**Robot vacuum and mop for hard floors**

**Who and why**
- A discount retail chain wants its own cordless robot that sweeps, sucks and wipes in one pass. It sells to first-time buyers with small flats.
- The chain reopens the price every year. This is a cheap product: low cost comes before clever navigation.
- Volume: 200,000 a year.

**What it must do**
- Lift dust, hair and fluff from hard floors, and wipe a strip at least 120 mm wide with a cloth that the user damps.
- Sweep a path at least 220 mm wide, at 0.15 m/s or more.
- Cover a room unattended, and get away from a wall or furniture within 10 seconds. No map is expected.
- Keep driving where the floor is 2 mm out of flat over 150 mm.
- Hold 200 ml and 50 g of dirt.
- Be emptied and have its cloth changed without tools.

**Size and mass**
- Body at most 290 mm across (soft parts may reach past it) and 75 mm high, to go under sofas.
- At most 750 g, so that a bump doesn't mark furniture.

**Power**
- Label ratings: 3.7 V, 3 W, one hour per charge.
- Recharges overnight from the chain's 5 V adapter, which has a 3.5 × 1.35 mm barrel plug. It mustn't run while plugged in.
- Customers will try 9 and 12 V adapters. That must be harmless.

**Standards**
- IEC 60335-2-2 for the appliance, IEC 62133 for its battery.

**Who makes it**
- A plastics moulder with hand assembly benches.
- No mould may need more than two side actions.
- Seasonal workers assemble it: no adjustment, and no software to load.

The designer's answer:

**What the brief comes down to**

Three watts at 3.7 V is 0.8 A for everything: driving, sweeping and suction. Price and seasonal labour argue against sensors and software, so the robot has to steer by mechanics. At 0.645 kg and 0.18 m/s a bump carries only 0.5 × 0.645 × 0.18² = 10 mJ, so a rigid front is enough. The loads that matter are tyre grip, a jammed brush and a forced lid.

**Steering without a processor**

The usual layout has a motor for each drive wheel, bumper switches and a controller. It also needs a drive for the brushes, and someone must load its software. I choose one motor and a turret that swivels endlessly about a vertical axis and carries both drive wheels.

The turret sits 84 mm ahead of the middle, and two idler wheels run 68 mm behind it, so the body trails. Both drive wheels are fast on one axle, so the turret can only turn over the floor by scrubbing its tyres. About half the weight, 3.2 N, rests on them. With their middles 10.5 mm from the axis, scrubbing takes 0.3 × 3.2 × 10.5 = 10 mN·m even at a friction of 0.3. The drive reacts on the turret with only 1.5 mN·m in normal running (0.3 N of drag × 5 mm), so it keeps its course.

A torsion spring lies on a flat of the turret's neck and holds it straight ahead. The arm should press with about 1.4 N, still to be measured. Half the flat's width is 2.7 mm, which gives 3.8 mN·m. At a wall the tyres slip, which frees them to scrub. At a friction of 0.5 the pinion then reacts with 0.5 × 3.2 × 10 / 2 = 8 mN·m. That beats the spring and up to 2 mN·m of bearing drag, so the turret swivels until its wheels roll again. Below a friction of about 0.4 only gear losses help, so polished floors are the first thing to test. By this sum the turret can stay put there, so a softer spring has to be worked out before release, one that still holds against the 1.5 mN·m of normal running.

**One gear train for wheels and brushes**

A 130-size brushed motor stands shaft down. Lying flat, it would need another right-angle stage. Upright it spans 21 to 58 mm above the floor, which fits under a 65 mm deck.

Gears of 12:54 and 12:72 give 27:1 to a shaft on the turret's axis. A 10-tooth pinion on that shaft turns a 20-tooth crown gear on the axle. At 9,500 rpm the 20 mm tyres turn at 176 rpm, or 0.18 m/s.

A 15-tooth pinion on the same shaft turns the side brushes, which have 40-tooth gears, at 132 rpm. The left train has two idler gears and the right one three, so both brushes sweep inward. The brushes stand 169 mm apart and each sweeps 110 mm, so they reach 279 mm across and leave 59 mm between them. The 65 mm slot covers that, with 3 mm to spare on each side for bristles that bend. Bristles that reached 44 mm from each brush's axis, not 55, would leave 81 mm and miss a strip of 8 mm on each side of the slot.

Two brushes at an estimated 6 mN·m put 2 × 6 × 15/40 = 4.5 mN·m on the shaft, and driving adds 1.5. The motor gives the shaft 15 mN·m steadily and 56 at its peak.

The three fine meshes pair acetal with PA6. The slow brush trains repeat a material in places. Shaft and axle are cold-headed steel, 2 mm at the ends with a 2.6 mm journal, whose shoulders set the pressed-on gears and wheels without gauging.

**Staying on an uneven floor**

The axle runs in a rocker that pivots midway between the drive wheels, 1.2° each way. The idlers are 152 mm apart, so that allows 152 × tan 1.2° = 3.2 mm under one of them while both tyres still carry. With a 2 mm dip there, the near brush hub comes down from 1.9 to 0.5 mm above the floor and that end of the soft scraper just touches it, before any sag. A 2 mm dip under the drive wheels is worse: the front edges of both hubs come down 2 × 149 / 152 = 1.96 mm and touch, so the hubs must be raised.

**Air, dirt and water**

A driven roller in the suction slot would pick up more, but it needs another drive out of the same 3 W and it winds up hair. I keep a plain 65 × 10 mm slot with a TPE scraper behind it, and let the side brushes feed it.

The 60 mm impeller turns at 7,200 rpm, a tip speed of 22.6 m/s. Half of 1.2 × 22.6² suggests about 300 Pa. That suits dust and fluff, not grit. The lower half of the volute is part of the base, which saves a moulding.

The dust box is deep over the slot and shallow over the fan. It encloses about 400 ml, of which some 250 ml lies ahead of the filter. A chimney over the inlet keeps loose dirt from falling back when the fan stops. It ends 6 mm under the cover, so that 90 ml in the deep part, 73 ml above that up to the cover's finger wells and 42 ml beside the wells lie below its top, 205 ml in all. A chimney 11.5 mm lower would keep only 120 ml. Foam rings 3 mm thick, squeezed by 1 mm, seal both ports, and ribs under the lid hold the box down on them.

The 136 × 60 mm cloth fits between the idlers. Hook patches hold only its leading edge and the rest trails, so it takes no load off the drive wheels.

**Shell, lid and moulds**

At 290 mm across everything would fit easily, but 260 mm also holds it and uses less plastic. At 200,000 a year and some 40 s a shot, a single-cavity mould runs 2,200 hours, so each large ABS part needs one mould.

The front wall is a separate half-round band, trapped under the deck and held by two screws. The large lid has snap-off conical pivots, because a forced lid would otherwise break its hinge. Small holding features are shaped for plain moulds: the idler pins snap past slit fingers, and the box clips are reached through windows. Only the lid and the brush gears need side actions, two each.

**Power and wiring**

One 18650 cell of 1,200 mAh gives 1.2 / 0.8 = 1.5 h at the full 3 W. The drive motor takes about 0.3 A and the fan 0.32 A. Charging at 0.3 A takes four hours and a taper.

One board carries charger, cell protection, latching switch and a fuse for each motor. A fuse, a clamp and a series diode guard the inlet against wrong adapters. The switch returns through the socket's break contact, so a plug stops both motors. Leads end in keyed plugs with two, three or four poles, and pegs guide the fan and charging leads past the dust box. No lead crosses a moving joint.

**Building and servicing it**

The base takes its idlers from below, then scraper, fan, socket and cell from above. The drive unit is built separately, with its motor snapped in last, and goes in with four screws. Board, button and front band follow. The shell, with lid and dust box already on it, closes the robot with six screws from below. Brushes and cloth go on last.

In use the box lifts out, the filter slides up, the brushes pull off and the cloth peels off.

**Check against the brief**

- Body: met, 260 mm across (at most 290) and 65 mm high (at most 75). Bristles reach past it at the front corners.
- Mass: met, 645 g (at most 750).
- Swept width: met, 279 mm (at least 220). The brushes leave 59 mm between them, and the 65 mm slot covers that. The drag of such long bristles is to be measured. Wiped strip: met, 136 mm (at least 120), so the outer part of the path is swept but not wiped.
- Speed: met by calculation, 0.18 m/s (at least 0.15).
- Uneven floor: not shown. Both tyres carry up to 3.2 mm between the idlers, but at 2 mm the scraper touches the floor, and sag may bring a brush hub down too. With the drive wheels in the dip both hubs touch, so they must be raised before the driving test.
- Dirt: met, 205 ml below the chimney's top (200 needed), and 50 g: the full box weighs 1.2 N, and its cover's clips let go at about 6 N. Dirt that high buries most of the filter, and the way under the cover is only 6 mm high, so suction with a full box must be tested.
- Dust, hair and fluff: to be tested.
- Leaving a wall in 10 s, and covering a room: to be tested, on slippery floors first, with the softer spring.
- 3.7 V, 3 W, one hour: met by calculation; to be tested with an aged cell.
- Overnight charging, no running on the plug: met by design. Wrong adapters: to be tested.
- Emptying and cloth without tools: met.
- Side actions: met, two at most. No adjustment or software: met.
- Both standards: to be tested. Price: not costed.

The trade-offs are plain. Nothing senses stairs, so the user must block them. That won't protect anyone below: the robot must sense an edge on any side, since the turret can also drive it backward, and stop in time by itself, without software, though a run will then end at the stairs. That need is missed. The kind of sensor has to be worked out, and how many it takes and where, so that one meets the edge before a wheel does, whichever way the robot drives; so has the way they cut the motors, and what they make of a dark floor. There is no timer: an unattended run ends when the cell's protection cuts off. The scraper is drawn 1 mm and the brush hubs 1.9 mm above the floor, so thresholds stop it. Hair on the drive axle means undoing two screws. The robot isn't made to be stood on. Someone will still step on it, so ribs must carry an adult's weight past the cell, to be proved by a load test. That need is missed too. The board lies over the cell and the gear case ahead of it, so it has to be worked out where ribs can pass them down to the base, and how thick they must be.

The edge sensing, these ribs, the softer spring and the raised brush hubs aren't in the model below, and its release waits for all four.

design.py (build123d, millimetres) builds the pieces and their assembly, and ends with product, the parts list, where each made piece names the folder of its shop programs. Its other words: bodies: what moves as one, the first standing still; joins: how the copies of a body hold; joints: a tree, each at 0 in the pose drawn; after: joints that move first; holds_by: the pair that keeps a setting, or hand, or load; flexible: thin and springy; stops: copies that meet at the end of a range; couples: gears, screws, belts and cables; rolls: how it runs on the floor; cables: drawn only; order: each copy with the way it comes from, and how far; show: about six seconds of the product at work; comes_out: pulls right out; along: threaded on before the wire is fixed; planet: wheels on a carrier; bends: pressed aside as the other moves; limbs: a latch, tab or flap that bends as part of its piece; yearly: how many are made in a year; spec: the ratings, loads, sizes and flows of such a product; drives: what moves each axis; tools: tool points with their payload. Part 1 of 3:

FILE: design.py
import functools
import math

from build123d import *

# The front is -y. Body mouldings have their origin on the floor under the middle of the robot.

# ---------------------------------------------------------------- body
BODY_R, HEIGHT = 130, 65
WALL, BASE_WALL, THIN = 1.5, 1.5, 1.3  # shell, base and inner mouldings
DRAFT = 0.6
DECK_R, CROWN, DECK_EDGE = 116.3, 1.6, 1.4
CROWN_R = DECK_R**2 / (2 * CROWN)
RIM_TOP, RIM_EDGE, RIM_INNER_EDGE = 63, 3, 1.6
HEM_Z = 14  # lower edge of the white wall
REAR_R, REAR_RIM_R, GROOVE_Z = 128.6, 120.2, 60.2
SKIRT_R, SKIRT_Z = DECK_R + 0.3, GROOVE_Z - WALL
BAND_RIM_R, BAND_GROOVE_Z, BAND_FLANGE_R = 121, 59.1, 114.7
BAND_RIBS = (-65, -28, 0, 28, 65)  # degrees from the front
NOTCH_FROM, NOTCH_TO, NOTCH_DEEP, NOTCH_RAMP = 0.8, 4.5, 0.5, 45  # between the band's ends and the rear rim, which slopes down into it
BASE_R, BASE_Z, BASE_EDGE = 128, 5.5, 2.5
FLOOR_Z = BASE_Z + BASE_WALL
LIP_R, LIP_WALL, LIP_TOP = 126.9, 1.2, 17

# ---------------------------------------------------------------- lid and button
LID_HALF, LID_FRONT, LID_R, LID_FRONT_CORNER, LID_REAR_CORNER = 99, -33, 111.5, 6, 14
LID_GAP, LID_FRONT_GAP, LID_BEVEL_Z = 0.4, 1, 63.5
RECESS_CORNER = 3  # squarer than the lid's front corners, so that a forced lid swings on until its pivots let go
STEP_FRONT_HALF, STEP_REAR_HALF, STEP_Y, STEP_DEEP = 56, 46, -24, 0.5
FINGER_HALF = 19
RECESS_Z, SHELL_GATE = 53.4, (0, 12)
LID_RIB_Z, LID_RIB_FROM, GUSSET_END = 59.5, -15, 50
LID_PADS = [(s * x, y) for s in (-1, 1) for x, y in ((98, 20), (48, 99))]
BOX_PRESSERS = [(s * 40, y) for s in (-1, 1) for y in (-10, 65)]
HINGE_X, HINGE_Y, HINGE_Z, LID_OPEN = 88, -27, 60.6, 100
HINGE_LEAF, HINGE_REACH, HINGE_LUG = 2.2, 2.8, 1.6  # the block's leaf, its trunnion, and the lid's rib
PIVOT_R, PIVOT_L, PIVOT_ANGLE = 1.5, 1.1, 40
HINGE_SCREW, HINGE_PEG, PEG = 20, 28, 1.8  # behind the axis
CATCH_HALF, CATCH_Y, CATCH_T, CATCH_BARB, CATCH_PLAY = 4, 111.6, 1.4, 0.8, 0.4
CATCH_RAMP, CATCH_LEAD, CATCH_BEND = 50, 30, 7  # degrees: it lets go at about 6 N, and shuts at 5
BUTTON_Y, BUTTON_L, BUTTON_W, BUTTON_TOP = -49, 25, 15, 64.7
DISH_L, DISH_W, DISH_Z, BUTTON_GAP = 33.5, 22.5, 63.6, 0.4
SURROUND_L, SURROUND_W, SURROUND_TOP = 30.5, 19.5, 64.5  # the bead between dish and button
DISH_UNDER, GUIDE_Z, BUTTON_FLANGE_Z, BUTTON_SOCKET = 62.2, 60.6, 60, 1.4

# ---------------------------------------------------------------- screws
BIG, SMALL = (2.6, 8), (2.2, 6.5)  # pan-head tapping screws: diameter, length
FRONT_POSTS = [(s * 52, -98.5, 52) for s in (-1, 1)]  # x, y, height of the joint
REAR_POSTS = [(s * x, y, 43) for s in (-1, 1) for x, y in ((92, 8), (62, 88))]
BAND_POSTS = [(s * 116, -24, 48) for s in (-1, 1)]
POST_D, POST_BORE = 9.2, 6.4

# ---------------------------------------------------------------- air path
SLOT_Y, SLOT_L, SLOT_W, SLOT_BOW, RISER_WALL = -16, 65, 10, 3, 2
BOX_HALF, BOX_FRONT, BOX_REAR, BOX_CORNERS, BOX_DRAFT = 64, -27.5, 93, (8, 30), 1
BOX_TOP, BOX_LOW, BOX_SHELF, BOX_STEP_Y, BOX_PLAY = 59.5, 18.2, 37, 20.5, 0.7  # it holds about 400 ml
CHIMNEY_TOP, OUTLET_D = 53.5, 26  # about 205 ml of dirt lies below the chimney's top
CLIP_Y, CLIP_SPAN, CLIP_ROOT, CLIP_T, CLIP_TAB = 32, 40, 4, 1.2, (16, 4)
CLIP_BARB_L, CLIP_Z, CLIP_LUG, CLIP_BARB, CLIP_RAMP = 8, 56.2, 1.3, 0.6, 55
GRIP_X, GRIP_Y, GRIP_WELL, GRIP_DEEP = 17, 24, (18, 24), 12  # two finger wells in the cover
FILTER_Y, FILTER_T, FILTER_RIM, FILTER_WINDOWS, CLOTH_T = 44, 1.8, 3, 4, 0.5
FOAM_T, FOAM_SQUEEZE, FOAM_W = 3, 1, 4  # soft polyurethane: both seals push with about 3 N
SCRAPER_Y, SCRAPER_L, SCRAPER_T, SCRAPER_HEAD, SCRAPER_Z = -6, 76, 1.2, 4.4, 1  # the lip stays off the floor when the base has settled
STRIP_SCREWS, STRIP_Z = [(x, 1.5) for x in (-30, 0, 30)], 12.6
FAN_Y, FAN_MOTOR_Z = 65, 23
VOLUTE_R, VOLUTE_GROW, VOLUTE_Z, VOLUTE_ROOF = 34, 4, 21, 30.6  # first radius, and its growth each quarter turn
DUCT_X, DUCT_END, TONGUE_R, DUCT_CORNER = -18, 48, 3.5, 6
EXHAUST_COUNT, EXHAUST_PITCH, EXHAUST_SIZE, EXHAUST_Y = 5, 4.6, (3, 15), 36
FAN_SCREWS = [(35, -27), (-37, -30), (-50.5, 16), (22, 37)]  # from the fan's axis
FAN_NOTCH = (1, 17)  # for the leads: y from the fan's axis, height
CLAMP_SCREW, CLAMP_Z = 17.5, 16.2
IMPELLER_R, IMPELLER_DISC_R, IMPELLER_EYE_R, IMPELLER_H, IMPELLER_HUB_Z = 30, 24.3, 17, 8.8, 4.5
IMPELLER_Z, IMPELLER_T, BLADES, BLADE_SWEEP = 20.5, 1.1, 14, 28
GRILLE_SPOKES, SHROUD_R, SHROUD_GAP, ANVIL_HOLE = 6, 27, 0.5, 4

# ---------------------------------------------------------------- bought units
SHAFT_D, RUN_BORE, PRESS_BORE = 2, 2.2, 1.95
JOURNAL_D, CLOSE = 2.6, 0.1  # the thick middle of drive shaft and axle; play in the bearings of the fine gears
DRIVE_MOTOR = dict(d=20.1, flats=15.1, body=25, cap=5, tabs=3, shaft=9, boss=6.1, boss_h=1.6, holes=())  # size 130
FAN_MOTOR = dict(d=24.4, flats=0, body=12.3, cap=2.5, tabs=2.5, shaft=8, boss=6, boss_h=1.2, holes=(-8.5, 8.5))  # size 300
TAB_SPREAD = 0.33  # a motor's terminals from its axis, in diameters
CELL_D, CELL_L, CELL_Y, CELL_Z = 18.8, 68, -45.5, 18.4  # size 18650, sleeved with its tabs, leads and thermistor
CRADLE_D, CRADLE_L, STRAP_SCREW, STRAP_Z, SADDLE_X, CELL_PAD = 19.4, 69, 13, 21, 20, (30, 8, 3)
CRADLE_Z = CELL_Z - (CRADLE_D - CELL_D) / 2  # the pad lifts the cell against the strap
SWITCH_W, SWITCH_H, SWITCH_OUT, SWITCH_STEM, SWITCH_TRAVEL, SWITCH_PINS = 8.5, 8.2, 12.5, 3.3, 2.5, (2.5, 5)
JACK = dict(pin=1.3, mouth=3.9, deep=9, flange=(10.2, 1.5), neck=8, pitch=0.75, flats=7.3, length=12, nut=(10, 2), tag=(1.6, 0.3, 5), tags=(0, -2.6, 2.6))  # takes a 3.5 x 1.35 barrel plug
JACK_ANGLE, JACK_R, JACK_Z, JACK_PANEL = 20, 126.5, 22.5, (2, 15)  # in the right wall, behind the band
PH_PITCH, PH_W, PH_H, PH_MATED = 2, 4.5, 6, 8  # JST PH

# ---------------------------------------------------------------- board
BOARD_Z, BOARD_T = 43, 1.6
BOARD_TOP = BOARD_Z + BOARD_T
BOARD_OUTLINE = [(-30, -72), (58, -72), (58, -31), (-30, -31)]
BOARD_POSTS, BOARD_RESTS = [(-16, -67), (16, -67), (50, -64)], [(-26, -33), (46, -33)]
CELL_SOCKET, FAN_SOCKET, DRIVE_SOCKET, CHARGE_SOCKET = (-25, -52, 90), (-25, -42.5, 90), (27, -66.5, 0), (53, -49, 90)  # x, y, turn
LEAD_D, LEAD_X, LEAD_CLIPS = 1.2, 55, (25, -12)

# ---------------------------------------------------------------- drive
TURRET_Y, TURRET_R, TURRET_FLANGE_R, TURRET_SPLIT, TURRET_TOP, TURRET_LOW = -84, 18.8, 21, 8.2, 22, 2.3
NECK_D, JOURNAL_TOP, NECK_TOP, CAM_FLAT, TURRET_SCREW, TURRET_OPENING = 7, 25.4, 27.9, 2.2, 12.5, 40
WASHER_T, WASHER_D = 0.5, 13.4
SPRING_WIRE, SPRING_R, SPRING_TURNS, SPRING_PITCH, SPRING_FREE = 0.6, 2.3, 2.5, 0.7, 24  # wound up by so many degrees when fitted
SPRING_REACH, SPRING_ARM, SPRING_LEG, SPRING_Z = 12, 17, 7, 26.3  # from its peg to the turret's axis; its two ends; height of the arm
SPRING_TOE, SPRING_KNEE_R = 3, 1.2  # the turned-down end of its leg
TYRE_D, RIM_D, WHEEL_W, WHEEL_X, AXLE_L = 20, 16, 5, 8, 32
AXLE_Z, CHEEK_X = TYRE_D / 2, WHEEL_X + WHEEL_W + 0.6
ROCK, ROCKER_D, TRUNNION_D, TRUNNION_Y = 1.2, 5.2, 3, 7.4  # degrees each way: 3 mm under one idler
FINE, COARSE, SHIFT, PRESSURE_ANGLE = 0.5, 0.8, 0.3, 20  # modules; profile shift of the fine pinions
Z_PINION, Z_REDUCTION, Z_CENTRE, Z_TURRET, Z_CROWN = 12, 54, 72, 10, 20  # 54:1 to the wheel
Z_TAKEOFF, Z_LARGE, Z_SMALL = 15, 40, 20  # 72:1 to the brushes
CROWN_FACE, CROWN_BACK, CROWN_NOSE = (4.9, 6), 1.3, 2.1
CROWN_X = FINE * (Z_TURRET / 2 + 1.25 + SHIFT)  # from the turret's axis to the roots of the crown's teeth
SHAFT_Z, SHAFT_L, TURRET_PINION_W, PIN_Z, PIN_L = 14, 23.5, 3.4, 23.5, 14
LEVEL_A, LEVEL_B, LEVEL_C, FINE_W, COARSE_W = 25.3, 28.6, 31.7, 2.5, 3  # undersides and widths of the three layers of gears
GEAR_TOP, HUB_D = LEVEL_C + COARSE_W, 5
GATE_ROOM, GATE_PAD_R = 0.6, 4.7  # for the vestige of a gate above an idler gear; from the centre gear's axis to its gate
CASE_Z, CASE_FLOOR, CASE_TOP, CASE_WALL, GEAR_ROOM = TURRET_TOP + WASHER_T, 24, 35.6, 1.6, 1
MOTOR_OUT, MOTOR_Z, MOTOR_PINION_Z, MOTOR_PINION_W = 28, 30, 24.4, 3.4
TOWER_TOP, HOOK_W, HOOK_BARB = 47, 6, 0.6
WING_ANGLE = 11  # the brush trains lie this far behind the turret
CASE_SCREWS = [(s * x, y) for s in (-1, 1) for x, y in ((41, -97), (68, -50))] + [(-13.2, -102.6)]
CASE_FEET = [(s * x, y) for s in (-1, 1) for x, y in ((71, -94.5), (50, -50))]
CASE_DOWELS, DOWEL_D, FOOT_W, GUSSET_TOP = [(s * 20, -60) for s in (-1, 1)], 2, 8.4, 31
IDLER_X, IDLER_Y, IDLER_D, IDLER_W, IDLER_PIN, POCKET_W = 76, 68, 22, 7, 26, 11
PIN_SEAT, PIN_THROAT, PIN_SLIT = 8, 1.6, (1.1, 10)  # the seat's end from the wheel's middle; between the fingers' tips; beside the fingers

# ---------------------------------------------------------------- brushes and mop
BRUSH_R, TUFTS, TUFT_FAN, STRANDS = 55, 8, 13.5, 7  # the slot covers what the two brushes leave between them
HUB_R, HUB_LOW, HUB_TOP, TUFT_Z, TUFT_D, TUFT_DEEP = 14, 1.9, 11, 4.1, 2, 4.5
TUFT_DROOP, TUFT_LIE = 12, 5.1  # degrees as set in the hub, and as the floor bends it
BRUSH_SHAFT, BRUSH_HEX, BRUSH_HEX_L, JOURNAL_LOW = 7, 5, 6.5, 14.5
NECK_R, NECK_DOWN, FINGER_W, FINGER_BARB = 1.8, 2, 2.2, 0.6  # the hub's finger clicks into a neck under the shaft's shoulder
MOP_L, MOP_W, MOP_T, MOP_FRONT, MOP_SAG, MOP_BEND = 136, 60, 2, 0, 15, 12  # it sags at this angle and radius behind the patches
PATCH, PATCH_T, PATCH_X = (28, 22), 1.5, 52
MOP_HELD, MOP_DROP = PATCH[1] + 2, BASE_Z - PATCH_T - MOP_T
MOP_SLOPE = (MOP_DROP - (2 * MOP_BEND + MOP_T) * (1 - math.cos(math.radians(MOP_SAG)))) / math.sin(math.radians(MOP_SAG))

BOTTOM = (Align.CENTER, Align.CENTER, Align.MIN)
CUT = Mode.SUBTRACT


def sin(a):
    return math.sin(math.radians(a))


def cos(a):
    return math.cos(math.radians(a))


def lean(height, angle=DRAFT):
    return height * math.tan(math.radians(angle))


def polar(origin, distance, angle):
    return origin[0] + distance * cos(angle), origin[1] + distance * sin(angle)


def bearing(a, b):
    return math.degrees(math.atan2(b[1] - a[1], b[0] - a[0]))


def deck_z(r):
    """Height of the crowned deck at radius r."""
    return HEIGHT - CROWN_R + math.sqrt(CROWN_R**2 - r**2)


def train(teeth, angle):
    """Axes of a straight row of coarse gears that starts at the take-off pinion."""
    out, run = [], 0
    for a, b in zip([Z_TAKEOFF, *teeth], teeth):
        run += COARSE * (a + b) / 2
        out.append(polar(TURRET_AT, run, angle))
    return out


TURRET_AT, MOTOR_AT, FAN_AT = (0, TURRET_Y), (0, TURRET_Y - MOTOR_OUT), (0, FAN_Y)
STAGE_1, STAGE_2 = FINE * (Z_PINION + Z_REDUCTION) / 2, FINE * (Z_PINION + Z_CENTRE) / 2
REDUCTION_AT = polar(TURRET_AT, STAGE_2, -90 + math.degrees(math.acos((STAGE_2**2 + MOTOR_OUT**2 - STAGE_1**2) / (2 * STAGE_2 * MOTOR_OUT))))
LEFT_TEETH, RIGHT_TEETH = [Z_LARGE] * 3, [Z_LARGE, Z_SMALL, Z_SMALL, Z_LARGE]  # one more idler reverses the right brush
LEFT, RIGHT = train(LEFT_TEETH, 180 - WING_ANGLE), train(RIGHT_TEETH, WING_ANGLE)
BRUSHES, IDLER_GEARS = [LEFT[-1], RIGHT[-1]], LEFT[:-1] + RIGHT[:-1]
IDLERS = [(s * IDLER_X, IDLER_Y) for s in (-1, 1)]
FAN_EARS = [(x, FAN_Y + y) for x, y in FAN_SCREWS]
CLAMP_EARS = [(0, FAN_Y + s * CLAMP_SCREW) for s in (-1, 1)]
STRAP_EARS = [(0, CELL_Y + s * STRAP_SCREW) for s in (-1, 1)]
VOLUTE_LEFT = -VOLUTE_R - 2.5 * VOLUTE_GROW
COVER_TOP = CASE_TOP + CASE_WALL
SPRING_AT = (-SPRING_REACH, TURRET_Y + CAM_FLAT + SPRING_WIRE / 2 + SPRING_R)
PINION_TOP, CENTRE_GEAR_LOW = SHAFT_Z + TURRET_PINION_W, NECK_TOP + 0.2
JACK_PLACE = Rot(0, 0, JACK_ANGLE) * Pos(JACK_R, 0, JACK_Z) * Rot(0, 90, 0)


# ================================================================ sketches and features that pieces share
def figure(points, plane=Plane.XY):
    """A closed outline through (u, v) or (u, v, corner radius)."""
    with BuildSketch(plane) as sketch:
        with BuildLine():
            Polyline([p[:2] for p in points], close=True)
        make_face()
        for u, v, r in (p for p in points if len(p) > 2):
            fillet(sketch.vertices().sort_by_distance((u, v, 0))[0], r)
    return sketch.sketch


def oblong(at, length, width, corner=0, turn=0):
    with BuildSketch() as sketch:
        with Locations(at[:2]):
            RectangleRounded(length, width, corner, turn) if corner else Rectangle(length, width, turn)
    return sketch.sketch


def disc(at, d):
    with BuildSketch() as sketch:
        with Locations(at[:2]):
            Circle(d / 2)
    return sketch.sketch


def oval(at, length, width, turn=0):
    with BuildSketch() as sketch:
        with Locations(at[:2]):
            SlotOverall(length, width, turn)
    return sketch.sketch


def link(a, b, width):
    """An oval from centre a to centre b."""
    return oval(((a[0] + b[0]) / 2, (a[1] + b[1]) / 2), math.dist(a[:2], b[:2]) + width, width, bearing(a, b))


def hexagon(flats, turn=0):
    with BuildSketch() as sketch:
        RegularPolygon(flats / 2, 6, major_radius=False, rotation=turn)
    return sketch.sketch


def drafted(outlines, z0, z1, angle=DRAFT, mode=Mode.ADD):
    """Extrudes one flat outline, or a list of them, from z0, where they are widest, up or down to z1."""
    solids = []
    for outline in outlines if isinstance(outlines, list) else [outlines]:
        prism = Solid.extrude(Pos(0, 0, z0) * outline.face(), (0, 0, z1 - z0))
        sides = [f for f in prism.faces() if abs(f.normal_at().Z) < 0.5]
        solids.append(prism.draft(sides, Plane((0, 0, z0), z_dir=(0, 0, z1 - z0)), angle) if angle else prism)
    if mode != Mode.PRIVATE:
        add(solids, mode=mode)
    return solids[0]


def taper(places, d, z0, z1, angle=DRAFT, mode=Mode.ADD):
    """Round bosses or holes of diameter d at z0, which narrow toward z1."""
    radii = (d / 2, d / 2 - lean(abs(z1 - z0), angle))
    with Locations(*[(p[0], p[1], min(z0, z1)) for p in places]):
        if angle:
            return Cone(*(radii if z1 > z0 else radii[::-1]), abs(z1 - z0), align=BOTTOM, mode=mode)
        return Cylinder(d / 2, abs(z1 - z0), align=BOTTOM, mode=mode)


def bore(places, d, z0, z1, angle=0, lead=0.3):
    """Holes from the mouth z0 to z1, with a lead-in."""
    way = 1 if z1 > z0 else -1
    side = [(0, z0), (d / 2 + lead, z0), (d / 2, z0 + way * lead), (d / 2 - lean(abs(z1 - z0) - lead, angle), z1), (0, z1)]
    with Locations(*[p[:2] for p in places]):
        add(Solid.revolve(figure(side, Plane.XZ).face(), 360, Axis.Z), mode=CUT)


def boss_d(screw):
    return 2 * screw[0] + 0.3


def bosses(places, screw, root, face):
    taper(places, boss_d(screw) + 2 * lean(abs(face - root)), root, face)


def pilots(places, screw, face, end):
    bore(places, round(0.79 * screw[0], 2), face, end, 0.5)


def clearances(places, screw, z0, z1):
    taper(places, screw[0] + 0.3, z0, z1, 0, CUT)


def turned(points, mode=Mode.ADD):
    return revolve(figure(points, Plane.XZ), Axis.Z, mode=mode)


def across(points, x0, x1, mode=Mode.ADD):
    """A (y, z) outline, extruded from x0 to x1."""
    return extrude(figure(points, Plane.YZ.offset(x0)), x1 - x0, dir=(1, 0, 0), mode=mode)


def along(points, y0, y1, mode=Mode.ADD):
    """An (x, z) outline, extruded from y0 to y1."""
    return extrude(figure(points, Plane.XZ.offset(-y0)), y1 - y0, dir=(0, 1, 0), mode=mode)


@functools.cache
def dome(drop, radius, low, edge=0):
    """All that lies under the deck's crown, lowered by drop, out to radius and down to low."""
    with BuildPart() as body:
        with BuildSketch(Plane.YZ) as side:
            with BuildLine():
                ThreePointArc(*[(r, deck_z(r) - drop) for r in (0, radius / 2, radius)])
                Polyline((radius, deck_z(radius) - drop), (radius + lean(deck_z(radius) - drop - low, 1), low), (0, low), (0, HEIGHT - drop))
            make_face()
            if edge:
                fillet(side.vertices().sort_by_distance((radius, HEIGHT, 0))[0], edge)
        revolve(axis=Axis.Z)
    return body.part


def ball(drop):
    """The sphere of the deck's crown, lowered by drop."""
    return Solid.make_sphere(CROWN_R, Plane((0, 0, HEIGHT - drop - CROWN_R), x_dir=(0, 0, -1), z_dir=(0, 1, 0)))


def lid_outline(grow=0, front=None):
    half, ahead, radius = LID_HALF + grow, LID_FRONT - (grow if front is None else front), LID_R + grow
    shoulder = math.sqrt(radius**2 - half**2)
    with BuildSketch() as sketch:
        with BuildLine():
            Polyline((-half, shoulder), (-half, ahead), (half, ahead), (half, shoulder))
            ThreePointArc((half, shoulder), (0, radius), (-half, shoulder))
        make_face()
        fillet(sketch.vertices().group_by(Axis.Y)[-1], LID_REAR_CORNER + grow)
        fillet(sketch.vertices().group_by(Axis.Y)[0], RECESS_CORNER + grow - LID_GAP if front else LID_FRONT_CORNER + grow)
    return sketch.sketch


def box_outline(grow=0):
    x, front, rear = BOX_HALF + grow, BOX_FRONT - grow, BOX_REAR + grow
    small, large = (r + grow for r in BOX_CORNERS)
    return figure([(-x, front, small), (x, front, small), (x, rear, large), (-x, rear, large)])


def tub(grow, sink, top):
    """The dust box's stepped form, deep at the front and shallow over the fan: wider by grow, lower by sink."""
    step, shelf, low = BOX_STEP_Y + grow, BOX_SHELF - sink, BOX_LOW - sink
    with BuildPart() as body:
        drafted(box_outline(grow - lean(BOX_TOP - top, BOX_DRAFT)), top, low, BOX_DRAFT)
        across([(step, shelf, 3 - grow), (BODY_R, shelf), (BODY_R, 0), (step - lean(shelf, BOX_DRAFT), 0)], -BODY_R, BODY_R, CUT)
    return body.part


def slot_outline(grow=0):
    """The suction slot, with its bowed front edge."""
    x, front, rear = SLOT_L / 2 + grow, SLOT_Y - SLOT_W / 2 - grow, SLOT_Y + SLOT_W / 2 + grow
    with BuildSketch() as sketch:
        with BuildLine():
            Polyline((-x, front + SLOT_BOW), (-x, rear), (x, rear), (x, front + SLOT_BOW))
            ThreePointArc((x, front + SLOT_BOW), (0, front), (-x, front + SLOT_BOW))
        make_face()
        fillet(sketch.vertices(), 1.5 + grow / 2)
    return sketch.sketch


def volute_outline(grow=0):
    """Three arcs that open clockwise from the tongue, and the exhaust duct."""
    h, r = VOLUTE_GROW / 2, VOLUTE_R + grow
    left, end, side = VOLUTE_LEFT - grow, FAN_Y + DUCT_END + grow, DUCT_X + grow
    tongue = (side, FAN_Y + math.sqrt(r**2 - (side - h) ** 2))
    with BuildSketch() as sketch:
        with BuildLine():
            ThreePointArc(tongue, (h, FAN_Y + r), (h + r, FAN_Y))
            CenterArc((-h, FAN_Y), r + VOLUTE_GROW, 0, -90)
            CenterArc((-h, FAN_Y + VOLUTE_GROW), r + 2 * VOLUTE_GROW, -90, -90)
            Polyline((left, FAN_Y + VOLUTE_GROW), (left, end), (side, end), tongue)
        make_face()
        fillet(sketch.vertices().sort_by_distance((*tongue, 0))[0], TONGUE_R - grow)
        fillet(sketch.vertices().group_by(Axis.Y)[-1], DUCT_CORNER + grow)
    return sketch.sketch


# ================================================================ body
def ahead_of(y, z):
    """All that lies ahead of y at height z; the face leans forward below it, for draft."""
    return across([(-2 * BODY_R, 0), (y - lean(z), 0), (y + lean(HEIGHT + 1 - z), HEIGHT + 1), (-2 * BODY_R, HEIGHT + 1)], -2 * BODY_R, 2 * BODY_R, Mode.PRIVATE)


def rear_room():
    """The section of the hollow under the rear groove and rim."""
    top, inner = RIM_TOP - WALL, REAR_R - WALL
    return [(inner, HEM_Z), (inner - lean(top - HEM_Z), top, RIM_EDGE - WALL), (REAR_RIM_R + WALL, top, 0.5), (REAR_RIM_R + WALL - 0.1, SKIRT_Z)]


def rim_ramp(back=0):
    """All that lies ahead of the rear rim's sloping ends, or of a slope this far behind them."""
    foot, rise = NOTCH_TO + back, GROOVE_Z + 0.4
    return across([(0, rise), (foot - 0.2, rise), (foot - 0.2 + lean(HEIGHT - rise, NOTCH_RAMP), HEIGHT), (0, HEIGHT)], -2 * BODY_R, 2 * BODY_R, Mode.PRIVATE)


def jack_arch():
    """The arch in the hem through which the charging socket looks out."""
    half = JACK["flange"][0] / 2 + 0.3
    arch = [(-half - 0.2, HEM_Z - 1), (half + 0.2, HEM_Z - 1), (half, JACK_Z + half, half - 0.2), (-half, JACK_Z + half, half - 0.2)]
    return Rot(0, 0, JACK_ANGLE) * across(arch, JACK_R - 2, BODY_R + 2, Mode.PRIVATE)


def make_shell():
    under, inside, wall_top, far = RECESS_Z - WALL, dome(WALL / 2, DECK_R - WALL / 2, 0), REAR_R - lean(RIM_TOP - HEM_Z), BODY_R + 5
    with BuildPart() as room:
        turned([(0, HEM_Z), *rear_room(), (0, SKIRT_Z)])
        add(turned([(DECK_R, SKIRT_Z), (far, SKIRT_Z), (far, HEIGHT), (DECK_R, HEIGHT)], Mode.PRIVATE) & (ahead_of(NOTCH_TO + WALL, SKIRT_Z) + rim_ramp(WALL + 0.6)), mode=CUT)
        add(dome(WALL, DECK_R - WALL, SKIRT_Z - 1))
    with BuildPart() as shell:
        # crowned deck; groove, rim and wall behind it, which end in a notch on each side
        turned([(0, HEM_Z), (REAR_R, HEM_Z), (wall_top, RIM_TOP, RIM_EDGE), (REAR_RIM_R, RIM_TOP, RIM_INNER_EDGE), (REAR_RIM_R - 0.1, GROOVE_Z), (0, GROOVE_Z)])
        notch = [(REAR_R - NOTCH_DEEP, HEM_Z), (far, HEM_Z), (far, HEIGHT), (REAR_RIM_R - 1, HEIGHT), (REAR_RIM_R - 1, GROOVE_Z), (wall_top - NOTCH_DEEP, GROOVE_Z, 1)]
        add(turned(notch, Mode.PRIVATE) & ahead_of(NOTCH_TO, GROOVE_Z), mode=CUT)
        add(rim_ramp(), mode=CUT)
        add(turned([(SKIRT_R, 0), (far, 0), (far, HEIGHT), (SKIRT_R, HEIGHT)], Mode.PRIVATE) & ahead_of(NOTCH_FROM, GROOVE_Z), mode=CUT)
        add(dome(0, DECK_R, GROOVE_Z - 1, DECK_EDGE))
        add(room.part, mode=CUT)
        # what hangs under the deck: lid recess, pads behind the finger notch, catch and button, front bosses
        hung = [
            drafted(lid_outline(LID_GAP + WALL, LID_FRONT_GAP + WALL), HEIGHT, under, mode=Mode.PRIVATE),
            drafted(oblong((0, LID_R), 2 * (FINGER_HALF + WALL), 12), HEIGHT, SKIRT_Z, mode=Mode.PRIVATE),
            drafted(oblong((0, CATCH_Y), 2 * CATCH_HALF + 6, 7.6), HEIGHT, under, mode=Mode.PRIVATE),
            drafted(oval((0, BUTTON_Y), DISH_L + 1.5, DISH_W + 1.5), HEIGHT, DISH_UNDER, 20, Mode.PRIVATE),
        ]
        add([solid & inside for solid in hung])
        drafted(oval((0, BUTTON_Y), BUTTON_L + 3.6, BUTTON_W + 3.6), DISH_UNDER, GUIDE_Z, 1)  # guides the button over its whole stroke
        for posts, root in ((FRONT_POSTS, deck_z(math.hypot(*FRONT_POSTS[0][:2])) - WALL), (REAR_POSTS, under)):
            bosses(posts, BIG, root + 0.3, posts[0][2])
            pilots(posts, BIG, posts[0][2], root - 0.3)
        add(tub(BOX_PLAY + THIN, THIN, under + 0.5))
        # lid recess with the lid's rests, finger notch and catch slot
        drafted(lid_outline(LID_GAP, LID_FRONT_GAP), HEIGHT, RECESS_Z, mode=CUT)
        drafted([oblong(at, 4.6, 1.2, turn=bearing((0, 0), at) if at[1] > LID_HALF / 2 else 0) for at in LID_PADS], RECESS_Z, LID_RIB_Z)
        drafted(oblong((0, LID_R + 2), 2 * FINGER_HALF, 12), HEIGHT, GROOVE_Z, 3, CUT)
        drafted(oblong((0, CATCH_Y), 2 * CATCH_HALF + 3, 4.6), HEIGHT, RECESS_Z, mode=CUT)
        drafted(oblong((0, CATCH_Y + CATCH_PLAY - 2), 2 * CATCH_HALF + 1.4, 4), RECESS_Z, under, 0, CUT)
        # well of the dust box, open at both ports
        add(tub(BOX_PLAY, 0, RECESS_Z + 1), mode=CUT)
        drafted(slot_outline(FOAM_W + 0.8), BOX_LOW, BOX_LOW - THIN, 0, CUT)
        taper([FAN_AT], OUTLET_D + 2 * FOAM_W + 5, BOX_SHELF, BOX_SHELF - THIN, 0, CUT)
        taper([SHELL_GATE], 4.4, BOX_LOW - THIN, HEM_Z, 5)  # sprue stub
        # holes for the hinge blocks, arch of the charging socket
        clearances([(s * HINGE_X, HINGE_Y + HINGE_SCREW) for s in (-1, 1)], SMALL, under, RECESS_Z)
        bore([(s * HINGE_X, HINGE_Y + HINGE_PEG) for s in (-1, 1)], PEG + 0.15, RECESS_Z, under)
        add(jack_arch(), mode=CUT)
        # bevelled dish, the bead that stands in it, and the hole of the button
        drafted(oval((0, BUTTON_Y), DISH_L + 0.6, DISH_W + 0.6), HEIGHT, DISH_Z, 48, CUT)
        bead = drafted(oval((0, BUTTON_Y), SURROUND_L, SURROUND_W), DISH_Z, SURROUND_TOP, 30, Mode.PRIVATE)
        add(bead.fillet(1, bead.edges().group_by(Axis.Z)[-1]))
        drafted(oval((0, BUTTON_Y), BUTTON_L + 2 * BUTTON_GAP, BUTTON_W + 2 * BUTTON_GAP), GUIDE_Z, HEIGHT, 1, CUT)
    return shell.part


def band_room():
    """The section of the hollow under the front band's flange and rim."""
    top, inner, flange = RIM_TOP - WALL, BODY_R - WALL, SKIRT_Z - THIN
    return [(inner, HEM_Z), (inner - lean(top - HEM_Z), top, RIM_EDGE - WALL), (BAND_RIM_R + WALL, top, 0.5), (BAND_RIM_R + WALL - 0.1, flange), (BAND_FLANGE_R, flange)]


def make_front_band():
    seat = SKIRT_R + 0.15  # the deck's skirt stands on the flange inside this step
    with BuildPart() as band:
        turned([(BODY_R, HEM_Z), (BODY_R - lean(RIM_TOP - HEM_Z), RIM_TOP, RIM_EDGE), (BAND_RIM_R, RIM_TOP, RIM_INNER_EDGE), (BAND_RIM_R - 0.1, BAND_GROOVE_Z),
                (seat + 0.3, BAND_GROOVE_Z), (seat, SKIRT_Z), (BAND_FLANGE_R, SKIRT_Z), *band_room()[::-1]])
        split(bisect_by=Plane((0, -lean(RIM_TOP - HEM_Z), RIM_TOP), z_dir=(0, -cos(DRAFT), -sin(DRAFT))))
        # ribs that stand on the base's ledge, against its lip, and two bosses
        inside = turned([(0, HEM_Z), (BODY_R - WALL / 2, HEM_Z), (BODY_R - WALL / 2 - lean(RIM_TOP - HEM_Z), RIM_TOP - WALL / 2, RIM_EDGE), (0, RIM_TOP - WALL / 2)], Mode.PRIVATE)
        add([drafted(oblong(polar((0, 0), LIP_R + 2, a - 90), 4.6, 1.8, turn=a - 90), RIM_TOP, HEM_Z, 0.5, Mode.PRIVATE) & inside for a in BAND_RIBS])
        bosses(BAND_POSTS, BIG, SKIRT_Z - THIN, BAND_POSTS[0][2])
        pilots(BAND_POSTS, BIG, BAND_POSTS[0][2], SKIRT_Z - THIN)
    return band.part


def idler_pocket(grow):
    """The domed housing of an idler wheel, about the wheel's middle."""
    radius = IDLER_D / 2 + 1.5 + grow
    with BuildPart() as pocket:
        drafted(oblong((0, 0), POCKET_W + 2 * grow, 2 * radius + 1), BASE_Z, IDLER_D / 2 + radius, 1)
        fillet(pocket.edges().group_by(Axis.Z)[-1].filter_by(Axis.X), radius - 0.5)
        fillet([e for e in pocket.edges() if abs(e.center().X) > 1 and e.center().Z > BASE_Z + 0.1], 1.5 + grow)
    return pocket.part


def pin_throat_z():
    """Height of the fingers' tips, just under an idler's pin."""
    return IDLER_D / 2 - math.sqrt(SHAFT_D**2 - PIN_THROAT**2) / 2 - 0.05


def pin_slot():
    """The way in for an idler's pin, about the wheel's middle: a seat beside the wheel, then the gap between two fingers, with a slit on each side of them."""
    both, end = lambda half: half + [(-y, z) for y, z in half[::-1]], IDLER_PIN / 2 + 0.2
    with BuildPart() as slot:
        across(both([(1.5, BASE_Z), (1.03, IDLER_D / 2 - 1), (1.03, (IDLER_D + SHAFT_D) / 2)]), -PIN_SEAT - 0.1, PIN_SEAT + 0.1)
        across(both([(1.5, BASE_Z), (PIN_THROAT / 2, pin_throat_z())]), -end, end)
        drafted([oblong((s * x, 0), *PIN_SLIT) for s in (-1, 1) for x in (PIN_SEAT + 0.1 + PIN_SLIT[0] / 2, end - PIN_SLIT[0] / 2)], BASE_Z, FLOOR_Z, 0)
    return slot.part


def make_base():
    riser_top, fan_seat, pin_z = BOX_LOW - FOAM_T + FOAM_SQUEEZE, FAN_MOTOR_Z - FAN_MOTOR["body"], IDLER_D / 2
    with BuildPart() as base:
        turned([(0, BASE_Z), (BASE_R - 0.4, BASE_Z, BASE_EDGE), (BASE_R, HEM_Z), (LIP_R, HEM_Z), (LIP_R - 0.05, LIP_TOP - 0.4), (LIP_R - 0.4, LIP_TOP),
                (LIP_R - LIP_WALL, LIP_TOP), (LIP_R - LIP_WALL - 0.15, FLOOR_Z, 1), (0, FLOOR_Z)])
        # opening of the turret, recesses of the brush hubs
        taper([TURRET_AT], TURRET_OPENING + 2 * BASE_WALL, FLOOR_Z, TURRET_SPLIT - 0.4)
        bore([TURRET_AT], TURRET_OPENING, BASE_Z, TURRET_SPLIT - 0.4, 1, 0.6)
        taper(BRUSHES, 2 * (HUB_R + 1.5 + BASE_WALL), FLOOR_Z, HUB_TOP + 1 + BASE_WALL, 2)
        drafted([oblong(polar((0, 0), LIP_R - 2.5, a), 3.4, 11, turn=a) for a in (bearing((0, 0), at) for at in BRUSHES)], FLOOR_Z, HUB_TOP + 1 + BASE_WALL, 2)  # tied to the wall
        bore(BRUSHES, 2 * (HUB_R + 1.5), BASE_Z, HUB_TOP + 1, 2, 0.8)
        bore(BRUSHES, BRUSH_SHAFT + 1, HUB_TOP + 1 + BASE_WALL, HUB_TOP + 1, lead=0.5)
        # suction slot with its riser, slit of the scraper, bosses of its strip
        drafted(slot_outline(RISER_WALL), FLOOR_Z, riser_top, 1)
        drafted(slot_outline(), BASE_Z, riser_top, 1, CUT)
        drafted(oblong((0, SCRAPER_Y), SCRAPER_L + 0.4, SCRAPER_T + 0.2), BASE_Z, FLOOR_Z, 0, CUT)
        bosses(STRIP_SCREWS, SMALL, FLOOR_Z, STRIP_Z)
        pilots(STRIP_SCREWS, SMALL, STRIP_Z, FLOOR_Z - 0.1)
        # lower half of the volute, exhaust slots, notch for the leads
        drafted(volute_outline(WALL + 0.1), FLOOR_Z, VOLUTE_Z)
        drafted(volute_outline(), VOLUTE_Z, FLOOR_Z, mode=CUT)
        with Locations(((VOLUTE_LEFT + DUCT_X) / 2, FAN_Y + EXHAUST_Y, BASE_Z)), GridLocations(EXHAUST_PITCH, 0, EXHAUST_COUNT, 1):
            Box(*EXHAUST_SIZE, BASE_WALL, align=BOTTOM, mode=CUT)
        drafted(oblong((VOLUTE_LEFT, FAN_Y + FAN_NOTCH[0]), 5, 3.4), VOLUTE_Z, FAN_NOTCH[1], 2, CUT)
        # pocket of the fan motor: a ring, open toward the notch, with three seats
        taper([FAN_AT], FAN_MOTOR["d"] + 3, FLOOR_Z, CLAMP_Z - 1)
        bore([FAN_AT], FAN_MOTOR["d"] + 0.3, CLAMP_Z - 1, FLOOR_Z, DRAFT)
        drafted(oblong((-FAN_MOTOR["d"] / 2, FAN_Y), 8, 9), CLAMP_Z, FLOOR_Z, 2, CUT)
        drafted([oblong(polar(FAN_AT, FAN_MOTOR["d"] / 2 - 1, a), 3.4, 1.3, turn=a) for a in (0, 120, 240)], FLOOR_Z, fan_seat)
        taper([FAN_AT], ANVIL_HOLE, BASE_Z, FLOOR_Z, 0, CUT)  # an anvil backs the motor's shaft through it while the impeller is pressed on
        # cradle of the cell: two saddles, and end stops that leave room for its leads
        drafted([oblong((s * SADDLE_X, CELL_Y), 1.4, CRADLE_D + 3) for s in (-1, 1)], FLOOR_Z, CELL_Z - 2)
        drafted([oblong((s * (CRADLE_L / 2 + 0.7), CELL_Y), 1.4, CELL_D - 6) for s in (-1, 1)], FLOOR_Z, CELL_Z - 3)
        with Locations((0, CELL_Y, CRADLE_Z)):
            Cylinder(CRADLE_D / 2, CELL_L, rotation=(0, 90, 0), mode=CUT)
        # panel of the charging socket, whose flats drop into a slot
        thick, half, top = JACK_PANEL[0], JACK["flats"] / 2 + 0.1, JACK_Z + 5.5
        drafted(oblong(polar((0, 0), JACK_R - thick / 2, JACK_ANGLE), thick + 2 * lean(LIP_TOP + 2 - FLOOR_Z, 0.5), JACK_PANEL[1], turn=JACK_ANGLE), FLOOR_Z, top, 0.5)
        slot = [(half, JACK_Z - JACK["neck"] / 2, 2.5), (half + 0.07, top - 0.6), (half + 0.6, top)]
        add(Rot(0, 0, JACK_ANGLE) * across(slot + [(-p[0], *p[1:]) for p in slot[::-1]], JACK_R - thick - 1, JACK_R + 1, Mode.PRIVATE), mode=CUT)
        # screw bosses, with the pilots cored down to the floor
        for places, screw, top in ((FAN_EARS, BIG, VOLUTE_Z), (CLAMP_EARS, SMALL, CLAMP_Z), (STRAP_EARS, BIG, STRAP_Z), (CASE_FEET, BIG, CASE_Z)):
            bosses(places, screw, FLOOR_Z, top)
            pilots(places, screw, top, FLOOR_Z + 1)
        drafted([oblong(at, 5.6, 2.1, turn=a) for at in BOARD_RESTS for a in (0, 90)], FLOOR_Z, BOARD_Z, 0.55)  # these take the push on button and plugs
        # hollow posts: each takes a boss of the shell or band in its top, and a screw from below
        for posts in (FRONT_POSTS, REAR_POSTS, BAND_POSTS):
            z = posts[0][2]
            taper(posts, POST_D, FLOOR_Z, z + 1.2)
            bore(posts, POST_BORE, BASE_Z, z - BASE_WALL, DRAFT, 0.5)
            bore(posts, boss_d(BIG) + 0.25, z + 1.2, z, DRAFT)
            clearances(posts, BIG, z - BASE_WALL, z)
        # pockets of the idlers; each end of a pin bears in a seat, and springs two fingers 0.2 aside on its way in
        end, finger_from = IDLER_PIN / 2 + 0.2, PIN_SEAT + 0.1 + PIN_SLIT[0]
        drafted([oblong(at, 2 * PIN_SEAT, SHAFT_D + 3.2) for at in IDLERS], FLOOR_Z, pin_z + SHAFT_D / 2 + WALL, 1)
        drafted([oblong((x + s * (end + 0.65), y), 1.3, SHAFT_D + 3.2) for x, y in IDLERS for s in (-1, 1)], FLOOR_Z, pin_z + SHAFT_D / 2)
        lug = [(2.4, FLOOR_Z), (PIN_THROAT / 2 + 1, pin_throat_z()), (-PIN_THROAT / 2 - 1, pin_throat_z()), (-2.4, FLOOR_Z)]
        fingers = [across(lug, s * finger_from, s * (end - PIN_SLIT[0]), Mode.PRIVATE) for s in (-1, 1)]
        outside, inside, seat = idler_pocket(WALL), idler_pocket(0), pin_slot()
        with Locations(*IDLERS):
            add([outside, *fingers])
            add([inside, seat], mode=CUT)
        # pairs of pegs that guide the two fan leads and the three charging leads past the well
        taper([(side * LEAD_X + s * (count * LEAD_D / 2 + 1.3), y) for side, count in ((-1, 2), (1, 3)) for y in LEAD_CLIPS for s in (-1, 1)], 2.2, FLOOR_Z, FLOOR_Z + 4.5, 1)
    return base.part


def lid_step(grow, front):
    """A prism on the outline of the lid's step."""
    wide, narrow, rear = STEP_FRONT_HALF + LID_FRONT - front + 1.5 * grow, STEP_REAR_HALF + grow / 2, STEP_Y + grow
    return drafted(figure([(-wide, front), (wide, front), (narrow, rear, 4 + grow), (-narrow, rear, 4 + grow)]), LID_RIB_Z, HEIGHT + 1, 0, Mode.PRIVATE)


def pivot_socket(side, length):
    """The conical socket in a hinge rib of the lid, and the room out to this length beside it."""
    mouth, face = PIVOT_R + 0.1, HINGE_X - HINGE_REACH - 0.1
    cone = turned([(0, -HINGE_LUG - 0.6), (0.6, -HINGE_LUG - 0.6), (0.6, (0.6 - mouth) / lean(1, PIVOT_ANGLE)), (mouth, 0), (mouth, length), (0, length)], Mode.PRIVATE)
    return Pos(side * face, HINGE_Y, HINGE_Z) * Rot(0, side * 90, 0) * cone


def make_lid():
    inside, low, under = ball(WALL / 2), HINGE_Z - PIVOT_R - 1.5, RECESS_Z - WALL
    with BuildPart() as ribs:
        drafted(lid_outline(-1), HEIGHT, LID_RIB_Z)
        drafted(lid_outline(-2.4), LID_RIB_Z, HEIGHT, mode=CUT)
        drafted(oblong((0, LID_FRONT), 2 * BODY_R, 2 * (LID_RIB_FROM - LID_FRONT)), LID_RIB_Z, HEIGHT, 0, CUT)
        drafted(oblong((0, LID_R), 2 * FINGER_HALF, 16), LID_RIB_Z, HEIGHT, 0, CUT)
        drafted([oblong(at, 16, 1.4) for at in BOX_PRESSERS], HEIGHT, BOX_TOP + THIN)
        # two tapering ribs carry the hinge's sockets
        side = across([(LID_FRONT + 1, HEIGHT), (LID_FRONT + 1, LID_RIB_Z + 3.2), (HINGE_Y - 2.2, low, 2), (LID_RIB_FROM, low), (GUSSET_END, LID_RIB_Z + 2.5), (GUSSET_END, HEIGHT)], -DECK_R, DECK_R, Mode.PRIVATE)
        for s in (-1, 1):
            add(drafted(oblong((s * (HINGE_X - HINGE_REACH - 0.2 - HINGE_LUG / 2), 0), HINGE_LUG + 0.1, 2 * DECK_R), HEIGHT, low - 1, mode=Mode.PRIVATE) & side)
            add(pivot_socket(s, 1), mode=CUT)
    with BuildPart() as lid:
        drafted(lid_outline(), LID_RIB_Z, HEIGHT + 1, 0)
        add(ball(WALL), mode=CUT)
        add(lid_step(WALL, LID_FRONT) - ball(WALL + STEP_DEEP))  # the wall follows the step
        # catch: a leaf at the rear edge, whose barb has a ramp each way and hooks under the recess
        tip, ramp = CATCH_Y + CATCH_PLAY + CATCH_BARB, lambda y: under - 0.05 - (y - CATCH_Y - CATCH_PLAY) / lean(1, CATCH_RAMP)
        end = ramp(tip) - 0.3 - (tip - CATCH_Y) / lean(1, CATCH_LEAD)
        across([(CATCH_Y - CATCH_T - 0.2, RIM_TOP), (CATCH_Y - CATCH_T + 0.1, end), (CATCH_Y, end), (tip, ramp(tip) - 0.3), (tip, ramp(tip)),
                (CATCH_Y, ramp(CATCH_Y)), (CATCH_Y - 0.12, HEIGHT), (CATCH_Y - CATCH_T - 0.2, HEIGHT)], -CATCH_HALF, CATCH_HALF)
        add(ball(0), mode=Mode.INTERSECT)
        add((ribs.part & inside).solids())
        # trapezoid step at the front edge
        add(lid_step(0, LID_FRONT - 1) - ball(STEP_DEEP), mode=CUT)
        # the front edge is bevelled, to swing clear of the deck
        across([(LID_FRONT - 0.4, LID_BEVEL_Z - 1), (LID_FRONT + 0.8, LID_BEVEL_Z + 2), (LID_FRONT - 0.4, LID_BEVEL_Z + 2)], -DECK_R, DECK_R, CUT)
    return lid.part


def make_hinge_block():  # origin on the hinge's axis
    """A leaf with a conical pivot. Pushed 9 degrees past its stop with 2 to 4 N, the lid wedges both leaves 1 mm aside and comes off unharmed; it snaps back on."""
    low, nose, tail = RECESS_Z - HINGE_Z, PIVOT_R - lean(PIVOT_L, PIVOT_ANGLE), HINGE_PEG + PEG
    ahead, above = LID_FRONT - HINGE_Y, deck_z(math.hypot(HINGE_X + HINGE_LEAF / 2, LID_FRONT)) - WALL - HINGE_Z
    stop = (ahead * cos(LID_OPEN) - above * sin(LID_OPEN), ahead * sin(LID_OPEN) + above * cos(LID_OPEN))  # where the open lid's edge lands
    half = [(0, HINGE_REACH + PIVOT_L), (nose, HINGE_REACH + PIVOT_L), (PIVOT_R, HINGE_REACH)]
    with BuildPart() as block:
        across([(0.2 - PIVOT_R, 0), stop, (stop[0] + 0.1, low), (tail, low), (tail + 0.1, 0)], -HINGE_LEAF / 2, HINGE_LEAF / 2)
        add(Rot(0, 90, 0) * turned(half + [(r, -z) for r, z in half[::-1]], Mode.PRIVATE))
        bosses([(0, HINGE_SCREW)], SMALL, 0, low)
        pilots([(0, HINGE_SCREW)], SMALL, low, -1)
        taper([(0, HINGE_PEG)], PEG, low, low - THIN, 2)
    return block.part


def make_button():  # origin on top of the switch's stem
    top, flange = BUTTON_TOP - BOARD_TOP - SWITCH_OUT, BUTTON_FLANGE_Z - BOARD_TOP - SWITCH_OUT
    with BuildPart() as button:
        drafted(oval((0, 0), BUTTON_L, BUTTON_W), flange, top, 1)
        fillet(button.edges().group_by(Axis.Z)[-1], 0.7)
        # flange under the deck, and a cored stem whose square socket grips the switch
        drafted(oval((0, 0), BUTTON_L + 3, BUTTON_W + 3), flange - 1.1, flange, 1)
        drafted(oval((0, 0), BUTTON_L - 2.4, BUTTON_W - 2.4), flange - 1.1, top - THIN, 1, CUT)
        drafted(oblong((0, 0), SWITCH_STEM + 2.4, SWITCH_STEM + 2.4, 0.8), top - THIN, -BUTTON_SOCKET)
        drafted(oblong((0, 0), SWITCH_STEM - 0.08, SWITCH_STEM - 0.08), -BUTTON_SOCKET, 0, 0, CUT)
        taper([(0, 0)], SWITCH_STEM - 1, 0, top - THIN, 1, CUT)
    return button.part


# ================================================================ brushes
def tuft_places():
    """Each tuft's frame at the mouth of its hole, with x along the bristles."""
    return [Rot(0, 0, 360 * k / TUFTS) * Pos(HUB_R, 0, TUFT_Z - HUB_LOW) * Rot(0, TUFT_DROOP, 0) for k in range(TUFTS)]


def finger_window():
    """The room under the barb of a hub's finger, through which the mould reaches it."""
    return drafted(oblong((0, BRUSH_HEX / 2 - 0.35), FINGER_W + 0.6, 1.1), 0, HUB_TOP - HUB_LOW - NECK_DOWN - 0.2, mode=Mode.PRIVATE)

def make_brush_hub(drilled=True):
    ring, top, flat = TUFT_Z - HUB_LOW + 2.9, HUB_TOP - HUB_LOW, BRUSH_HEX / 2
    neck = top - NECK_DOWN
    with BuildPart() as hub:
        turned([(0, 0), (HUB_R - 0.05, 0, 0.8), (HUB_R + 0.1, top), (HUB_R - 1.1, top), (HUB_R - 1.2, ring), (HUB_R - TUFT_DEEP - 2, ring), (HUB_R - TUFT_DEEP - 2.1, THIN),
                (4.3, THIN), (4.2, top), (0, top)])
        drafted(hexagon(BRUSH_HEX + 0.15), top, THIN, DRAFT, CUT)
        taper([polar((0, 0), HUB_R - 3.7, 360 * (k + 0.5) / TUFTS) for k in range(TUFTS)], 3.8, ring, THIN, 1, CUT)
        taper([(0, 0)], BRUSH_HEX + 1.4, top, top - 0.8, 45, CUT)
        # two slits free one side of the socket as a finger, whose barb is ramped both ways and lets go at 5 to 9 N
        drafted([oblong((s * (FINGER_W / 2 + 0.6), flat + 0.3), 1.4, 4) for s in (-1, 1)], top, THIN, mode=CUT)
        add(finger_window(), mode=CUT)
        across([(flat + 0.3, neck - 0.63 - FINGER_BARB), (flat - FINGER_BARB, neck - 0.33), (flat - FINGER_BARB, neck - 0.1), (flat + 0.3, neck + 1.3)], 0.3 - FINGER_W / 2, FINGER_W / 2 - 0.3)
        if drilled:
            hole = turned([(0, -1), (TUFT_D / 2, -1), (TUFT_D / 2, TUFT_DEEP), (0, TUFT_DEEP + 0.3 * TUFT_D)], Mode.PRIVATE)
            add([place * Rot(0, -90, 0) * hole for place in tuft_places()], mode=CUT)
    return hub.part


def make_tuft():
    reach, part = (BRUSH_R - HUB_R) / cos(TUFT_LIE), 9  # the strands part this far from the hub
    pitch, neck = TUFT_FAN / STRANDS, TUFT_D - 0.4
    spread = lambda x: (neck + (TUFT_FAN - neck) * (x - 1) / (reach - 1)) / TUFT_FAN
    points = [(1, -neck / 2)]
    for k in range(STRANDS):
        y = (k - STRANDS / 2) * pitch
        points += [(reach - abs(y + pitch / 2) ** 2 / (2 * BRUSH_R) - 0.4 * (k % 2), y + f * pitch) for f in (0.12, 0.88)]
        points += [(part, (y + pitch) * spread(part))] if k < STRANDS - 1 else [(1, neck / 2)]
    with BuildPart() as tuft:
        extrude(figure(points, Plane.XY.rotated((0, TUFT_LIE - TUFT_DROOP, 0))), 0.4, both=True)
        with Locations((-TUFT_DEEP + 0.2, 0, 0)):
            Cylinder(TUFT_D / 2 + 0.04, TUFT_DEEP + 2, rotation=(0, 90, 0), align=BOTTOM)
    return tuft.part


def make_hook_patch():
    with BuildPart() as patch:
        extrude(oblong((0, 0), *PATCH, 2), PATCH_T)
    return patch.part


def mop_outline(width):
    return oblong((0, width / 2), MOP_L, width, 5)


def make_mop_cloth():  # origin under its leading edge; cut without an overlocked edge
    """The patches hold only its leading edge, 2 above the floor. The rest trails on the floor under its own weight, 0.1 N when damp."""
    radius = MOP_BEND + MOP_T / 2
    with BuildPart() as cloth:
        with BuildSketch(Plane.YZ):
            with BuildLine():
                held = Line((0, MOP_T / 2), (MOP_HELD, MOP_T / 2))
                down = JernArc(held @ 1, held % 1, radius, -MOP_SAG)
                slope = PolarLine(down @ 1, MOP_SLOPE, -MOP_SAG)
                level = JernArc(slope @ 1, slope % 1, radius, MOP_SAG)
                Line(level @ 1, (MOP_W, (level @ 1).Y))
                offset(amount=MOP_T / 2, kind=Kind.INTERSECTION)
            make_face()
        extrude(amount=MOP_L / 2, both=True)
        extrude(mop_outline(MOP_W), BASE_Z, both=True, mode=Mode.INTERSECT)
    return cloth.part


# ================================================================ dust box and air path
def box_inner_half(z):
    return BOX_HALF - THIN - lean(BOX_TOP - z, BOX_DRAFT)


def filter_rows():
    """Where the ribs stand that make a groove all round the filter."""
    return [FILTER_Y + (FILTER_T - CLOTH_T) / 2 + s * (FILTER_T + CLOTH_T + 1.7) / 2 for s in (-1, 1)]


def make_dust_box():
    shelf, rows = BOX_SHELF + THIN, filter_rows()
    with BuildPart() as box:
        add(tub(0, 0, BOX_TOP))
        drafted([oblong((s * BOX_HALF, CLIP_Y), 2 * CLIP_LUG, CLIP_BARB_L + 4) for s in (-1, 1)], BOX_TOP, CLIP_Z)  # lugs for the cover's clips
        add(tub(-THIN, -THIN, BOX_TOP + 1), mode=CUT)
        # the chimney keeps the dirt from falling back through the inlet
        drafted(slot_outline(THIN), BOX_LOW + THIN, CHIMNEY_TOP, 1)
        drafted(slot_outline(), BOX_LOW, CHIMNEY_TOP, 1, CUT)
        taper([FAN_AT], OUTLET_D, BOX_SHELF, shelf, 0, CUT)
        # the filter slides down between two pairs of ribs, into a groove between two sills
        drafted([oblong((s * (BOX_HALF - 2.2), y), 2.6, 1.3) for s in (-1, 1) for y in rows], shelf - 0.2, BOX_TOP - 0.5, 0.5)
        drafted([oblong((0, y), 2 * (BOX_HALF - 3), 1) for y in rows], shelf - 0.2, shelf + 1.5, 0.5)
    return box.part


def make_box_cover():  # origin at the rim of the box
    """Each clip is a bridge that bends along its 40 mm span (0.6% strain). A thumb under its tab frees it with about 6 N; it carries the full box, which weighs 1.2 N."""
    arm, catch, ends = BOX_HALF + CLIP_LUG + 0.2, CLIP_Z - BOX_TOP - 0.05, (CLIP_Y - CLIP_SPAN / 2 - CLIP_ROOT, CLIP_Y + CLIP_SPAN / 2 + CLIP_ROOT)
    tip, ramp = arm - 0.25 - CLIP_BARB, lambda x: catch - (arm - 0.25 - x) / lean(1, CLIP_RAMP)
    low, wells = ramp(tip) - 1.8, [(s * GRIP_X, GRIP_Y) for s in (-1, 1)]
    with BuildPart() as cover:
        drafted(box_outline(-THIN - 0.15), 0, -2.5, 3)  # lip that enters the box
        drafted(box_outline(-THIN - 1.35), -2.5, 0, 1, CUT)
        drafted(oblong((0, FILTER_Y + FILTER_T / 2), 2 * BOX_HALF, 8), -2.5, 0, 0, CUT)
        drafted(box_outline(), 0, THIN, 0)
        drafted([oblong((0, y), 2 * (BOX_HALF - 4), 1.2) for y in filter_rows()], 0, -1.5, 3)
        # two wells, by which finger and thumb lift the box
        drafted([oblong(at, *(size + 2 * THIN for size in GRIP_WELL), 6 + THIN) for at in wells], 0, -GRIP_DEEP, 1)
        drafted([oblong(at, *GRIP_WELL, 6) for at in wells], THIN, THIN - GRIP_DEEP, 1, CUT)
        with BuildPart(mode=Mode.PRIVATE) as clip:
            along([(BOX_HALF - 1, 0), (arm, 0), (arm + 0.06, low), (arm + CLIP_T - 0.06, low), (arm + CLIP_T, 0), (arm + CLIP_T, THIN), (BOX_HALF - 1, THIN)], *ends)
            drafted(oblong((arm + CLIP_T + CLIP_TAB[1] / 2 - 0.5, CLIP_Y), CLIP_TAB[1] + 1, CLIP_TAB[0], 1), 0, THIN, 0)
            add(clip_windows()[1], mode=CUT)
            along([(arm + 0.5, ramp(arm + 0.5)), (tip, ramp(tip)), (tip, ramp(tip) - 0.4), (arm + 0.06, low), (arm + 0.5, low)], CLIP_Y - CLIP_BARB_L / 2, CLIP_Y + CLIP_BARB_L / 2)
        add([clip.part, clip.part.mirror(Plane.YZ)])
    return cover.part


def clip_windows():
    """The slot that frees each clip of the box cover, through which the mould reaches its barb."""
    arm = BOX_HALF + CLIP_LUG + 0.2
    return [drafted(oblong((s * (arm + 0.15 - 0.8), CLIP_Y), 1.6, CLIP_SPAN), THIN, CLIP_Z - BOX_TOP - 0.7, DRAFT, Mode.PRIVATE) for s in (-1, 1)]


def filter_outline(inset=0.2):
    """The box's inside above the shelf, on which the frame stands."""
    high, low, top = BOX_TOP - BOX_SHELF - THIN - inset, box_inner_half(BOX_SHELF + THIN) - inset, box_inner_half(BOX_TOP) - inset
    return [(-low, min(inset, 0)), (low, min(inset, 0)), (top, high), (-top, high)]


def make_filter_frame():
    low, high = filter_outline()[1][0], filter_outline()[2][1]
    pitch = (2 * low - FILTER_RIM - 1) / FILTER_WINDOWS
    with BuildPart() as frame:
        drafted(figure(filter_outline()), 0, FILTER_T, 1)
        drafted([oblong(((k - (FILTER_WINDOWS - 1) / 2) * pitch, high / 2), pitch - FILTER_RIM, high - 2 * FILTER_RIM, 1.5) for k in range(FILTER_WINDOWS)], FILTER_T, 0, 1, CUT)
    return frame.part


def make_filter_cloth():  # its edge stands out past the frame and seals on box and cover
    with BuildPart() as cloth:
        extrude(figure([(*p, 0.5) for p in filter_outline(-0.2)]), CLOTH_T)
    return cloth.part


def make_inlet_seal():  # origin under the middle of the slot
    with BuildPart() as seal:
        with BuildSketch(), Locations((0, -SLOT_Y)):
            add(slot_outline(FOAM_W))
            add(slot_outline(), mode=CUT)
        extrude(amount=FOAM_T)
    return seal.part


def make_outlet_seal():
    with BuildPart() as seal:
        with BuildSketch():
            Circle(OUTLET_D / 2 + FOAM_W - 1)
            Circle(OUTLET_D / 2, mode=CUT)
        extrude(amount=FOAM_T)
    return seal.part


def scraper_section():
    """A blade that hangs by its head in the base's slit; z = 0 is the base's floor."""
    half = [(SCRAPER_T / 2 - 0.2, SCRAPER_Z - FLOOR_Z), (SCRAPER_T / 2, -BASE_WALL), (SCRAPER_T / 2, 0), (SCRAPER_HEAD / 2, 0), (SCRAPER_HEAD / 2, SCRAPER_T)]
    return half + [(-y, z) for y, z in half[::-1]]
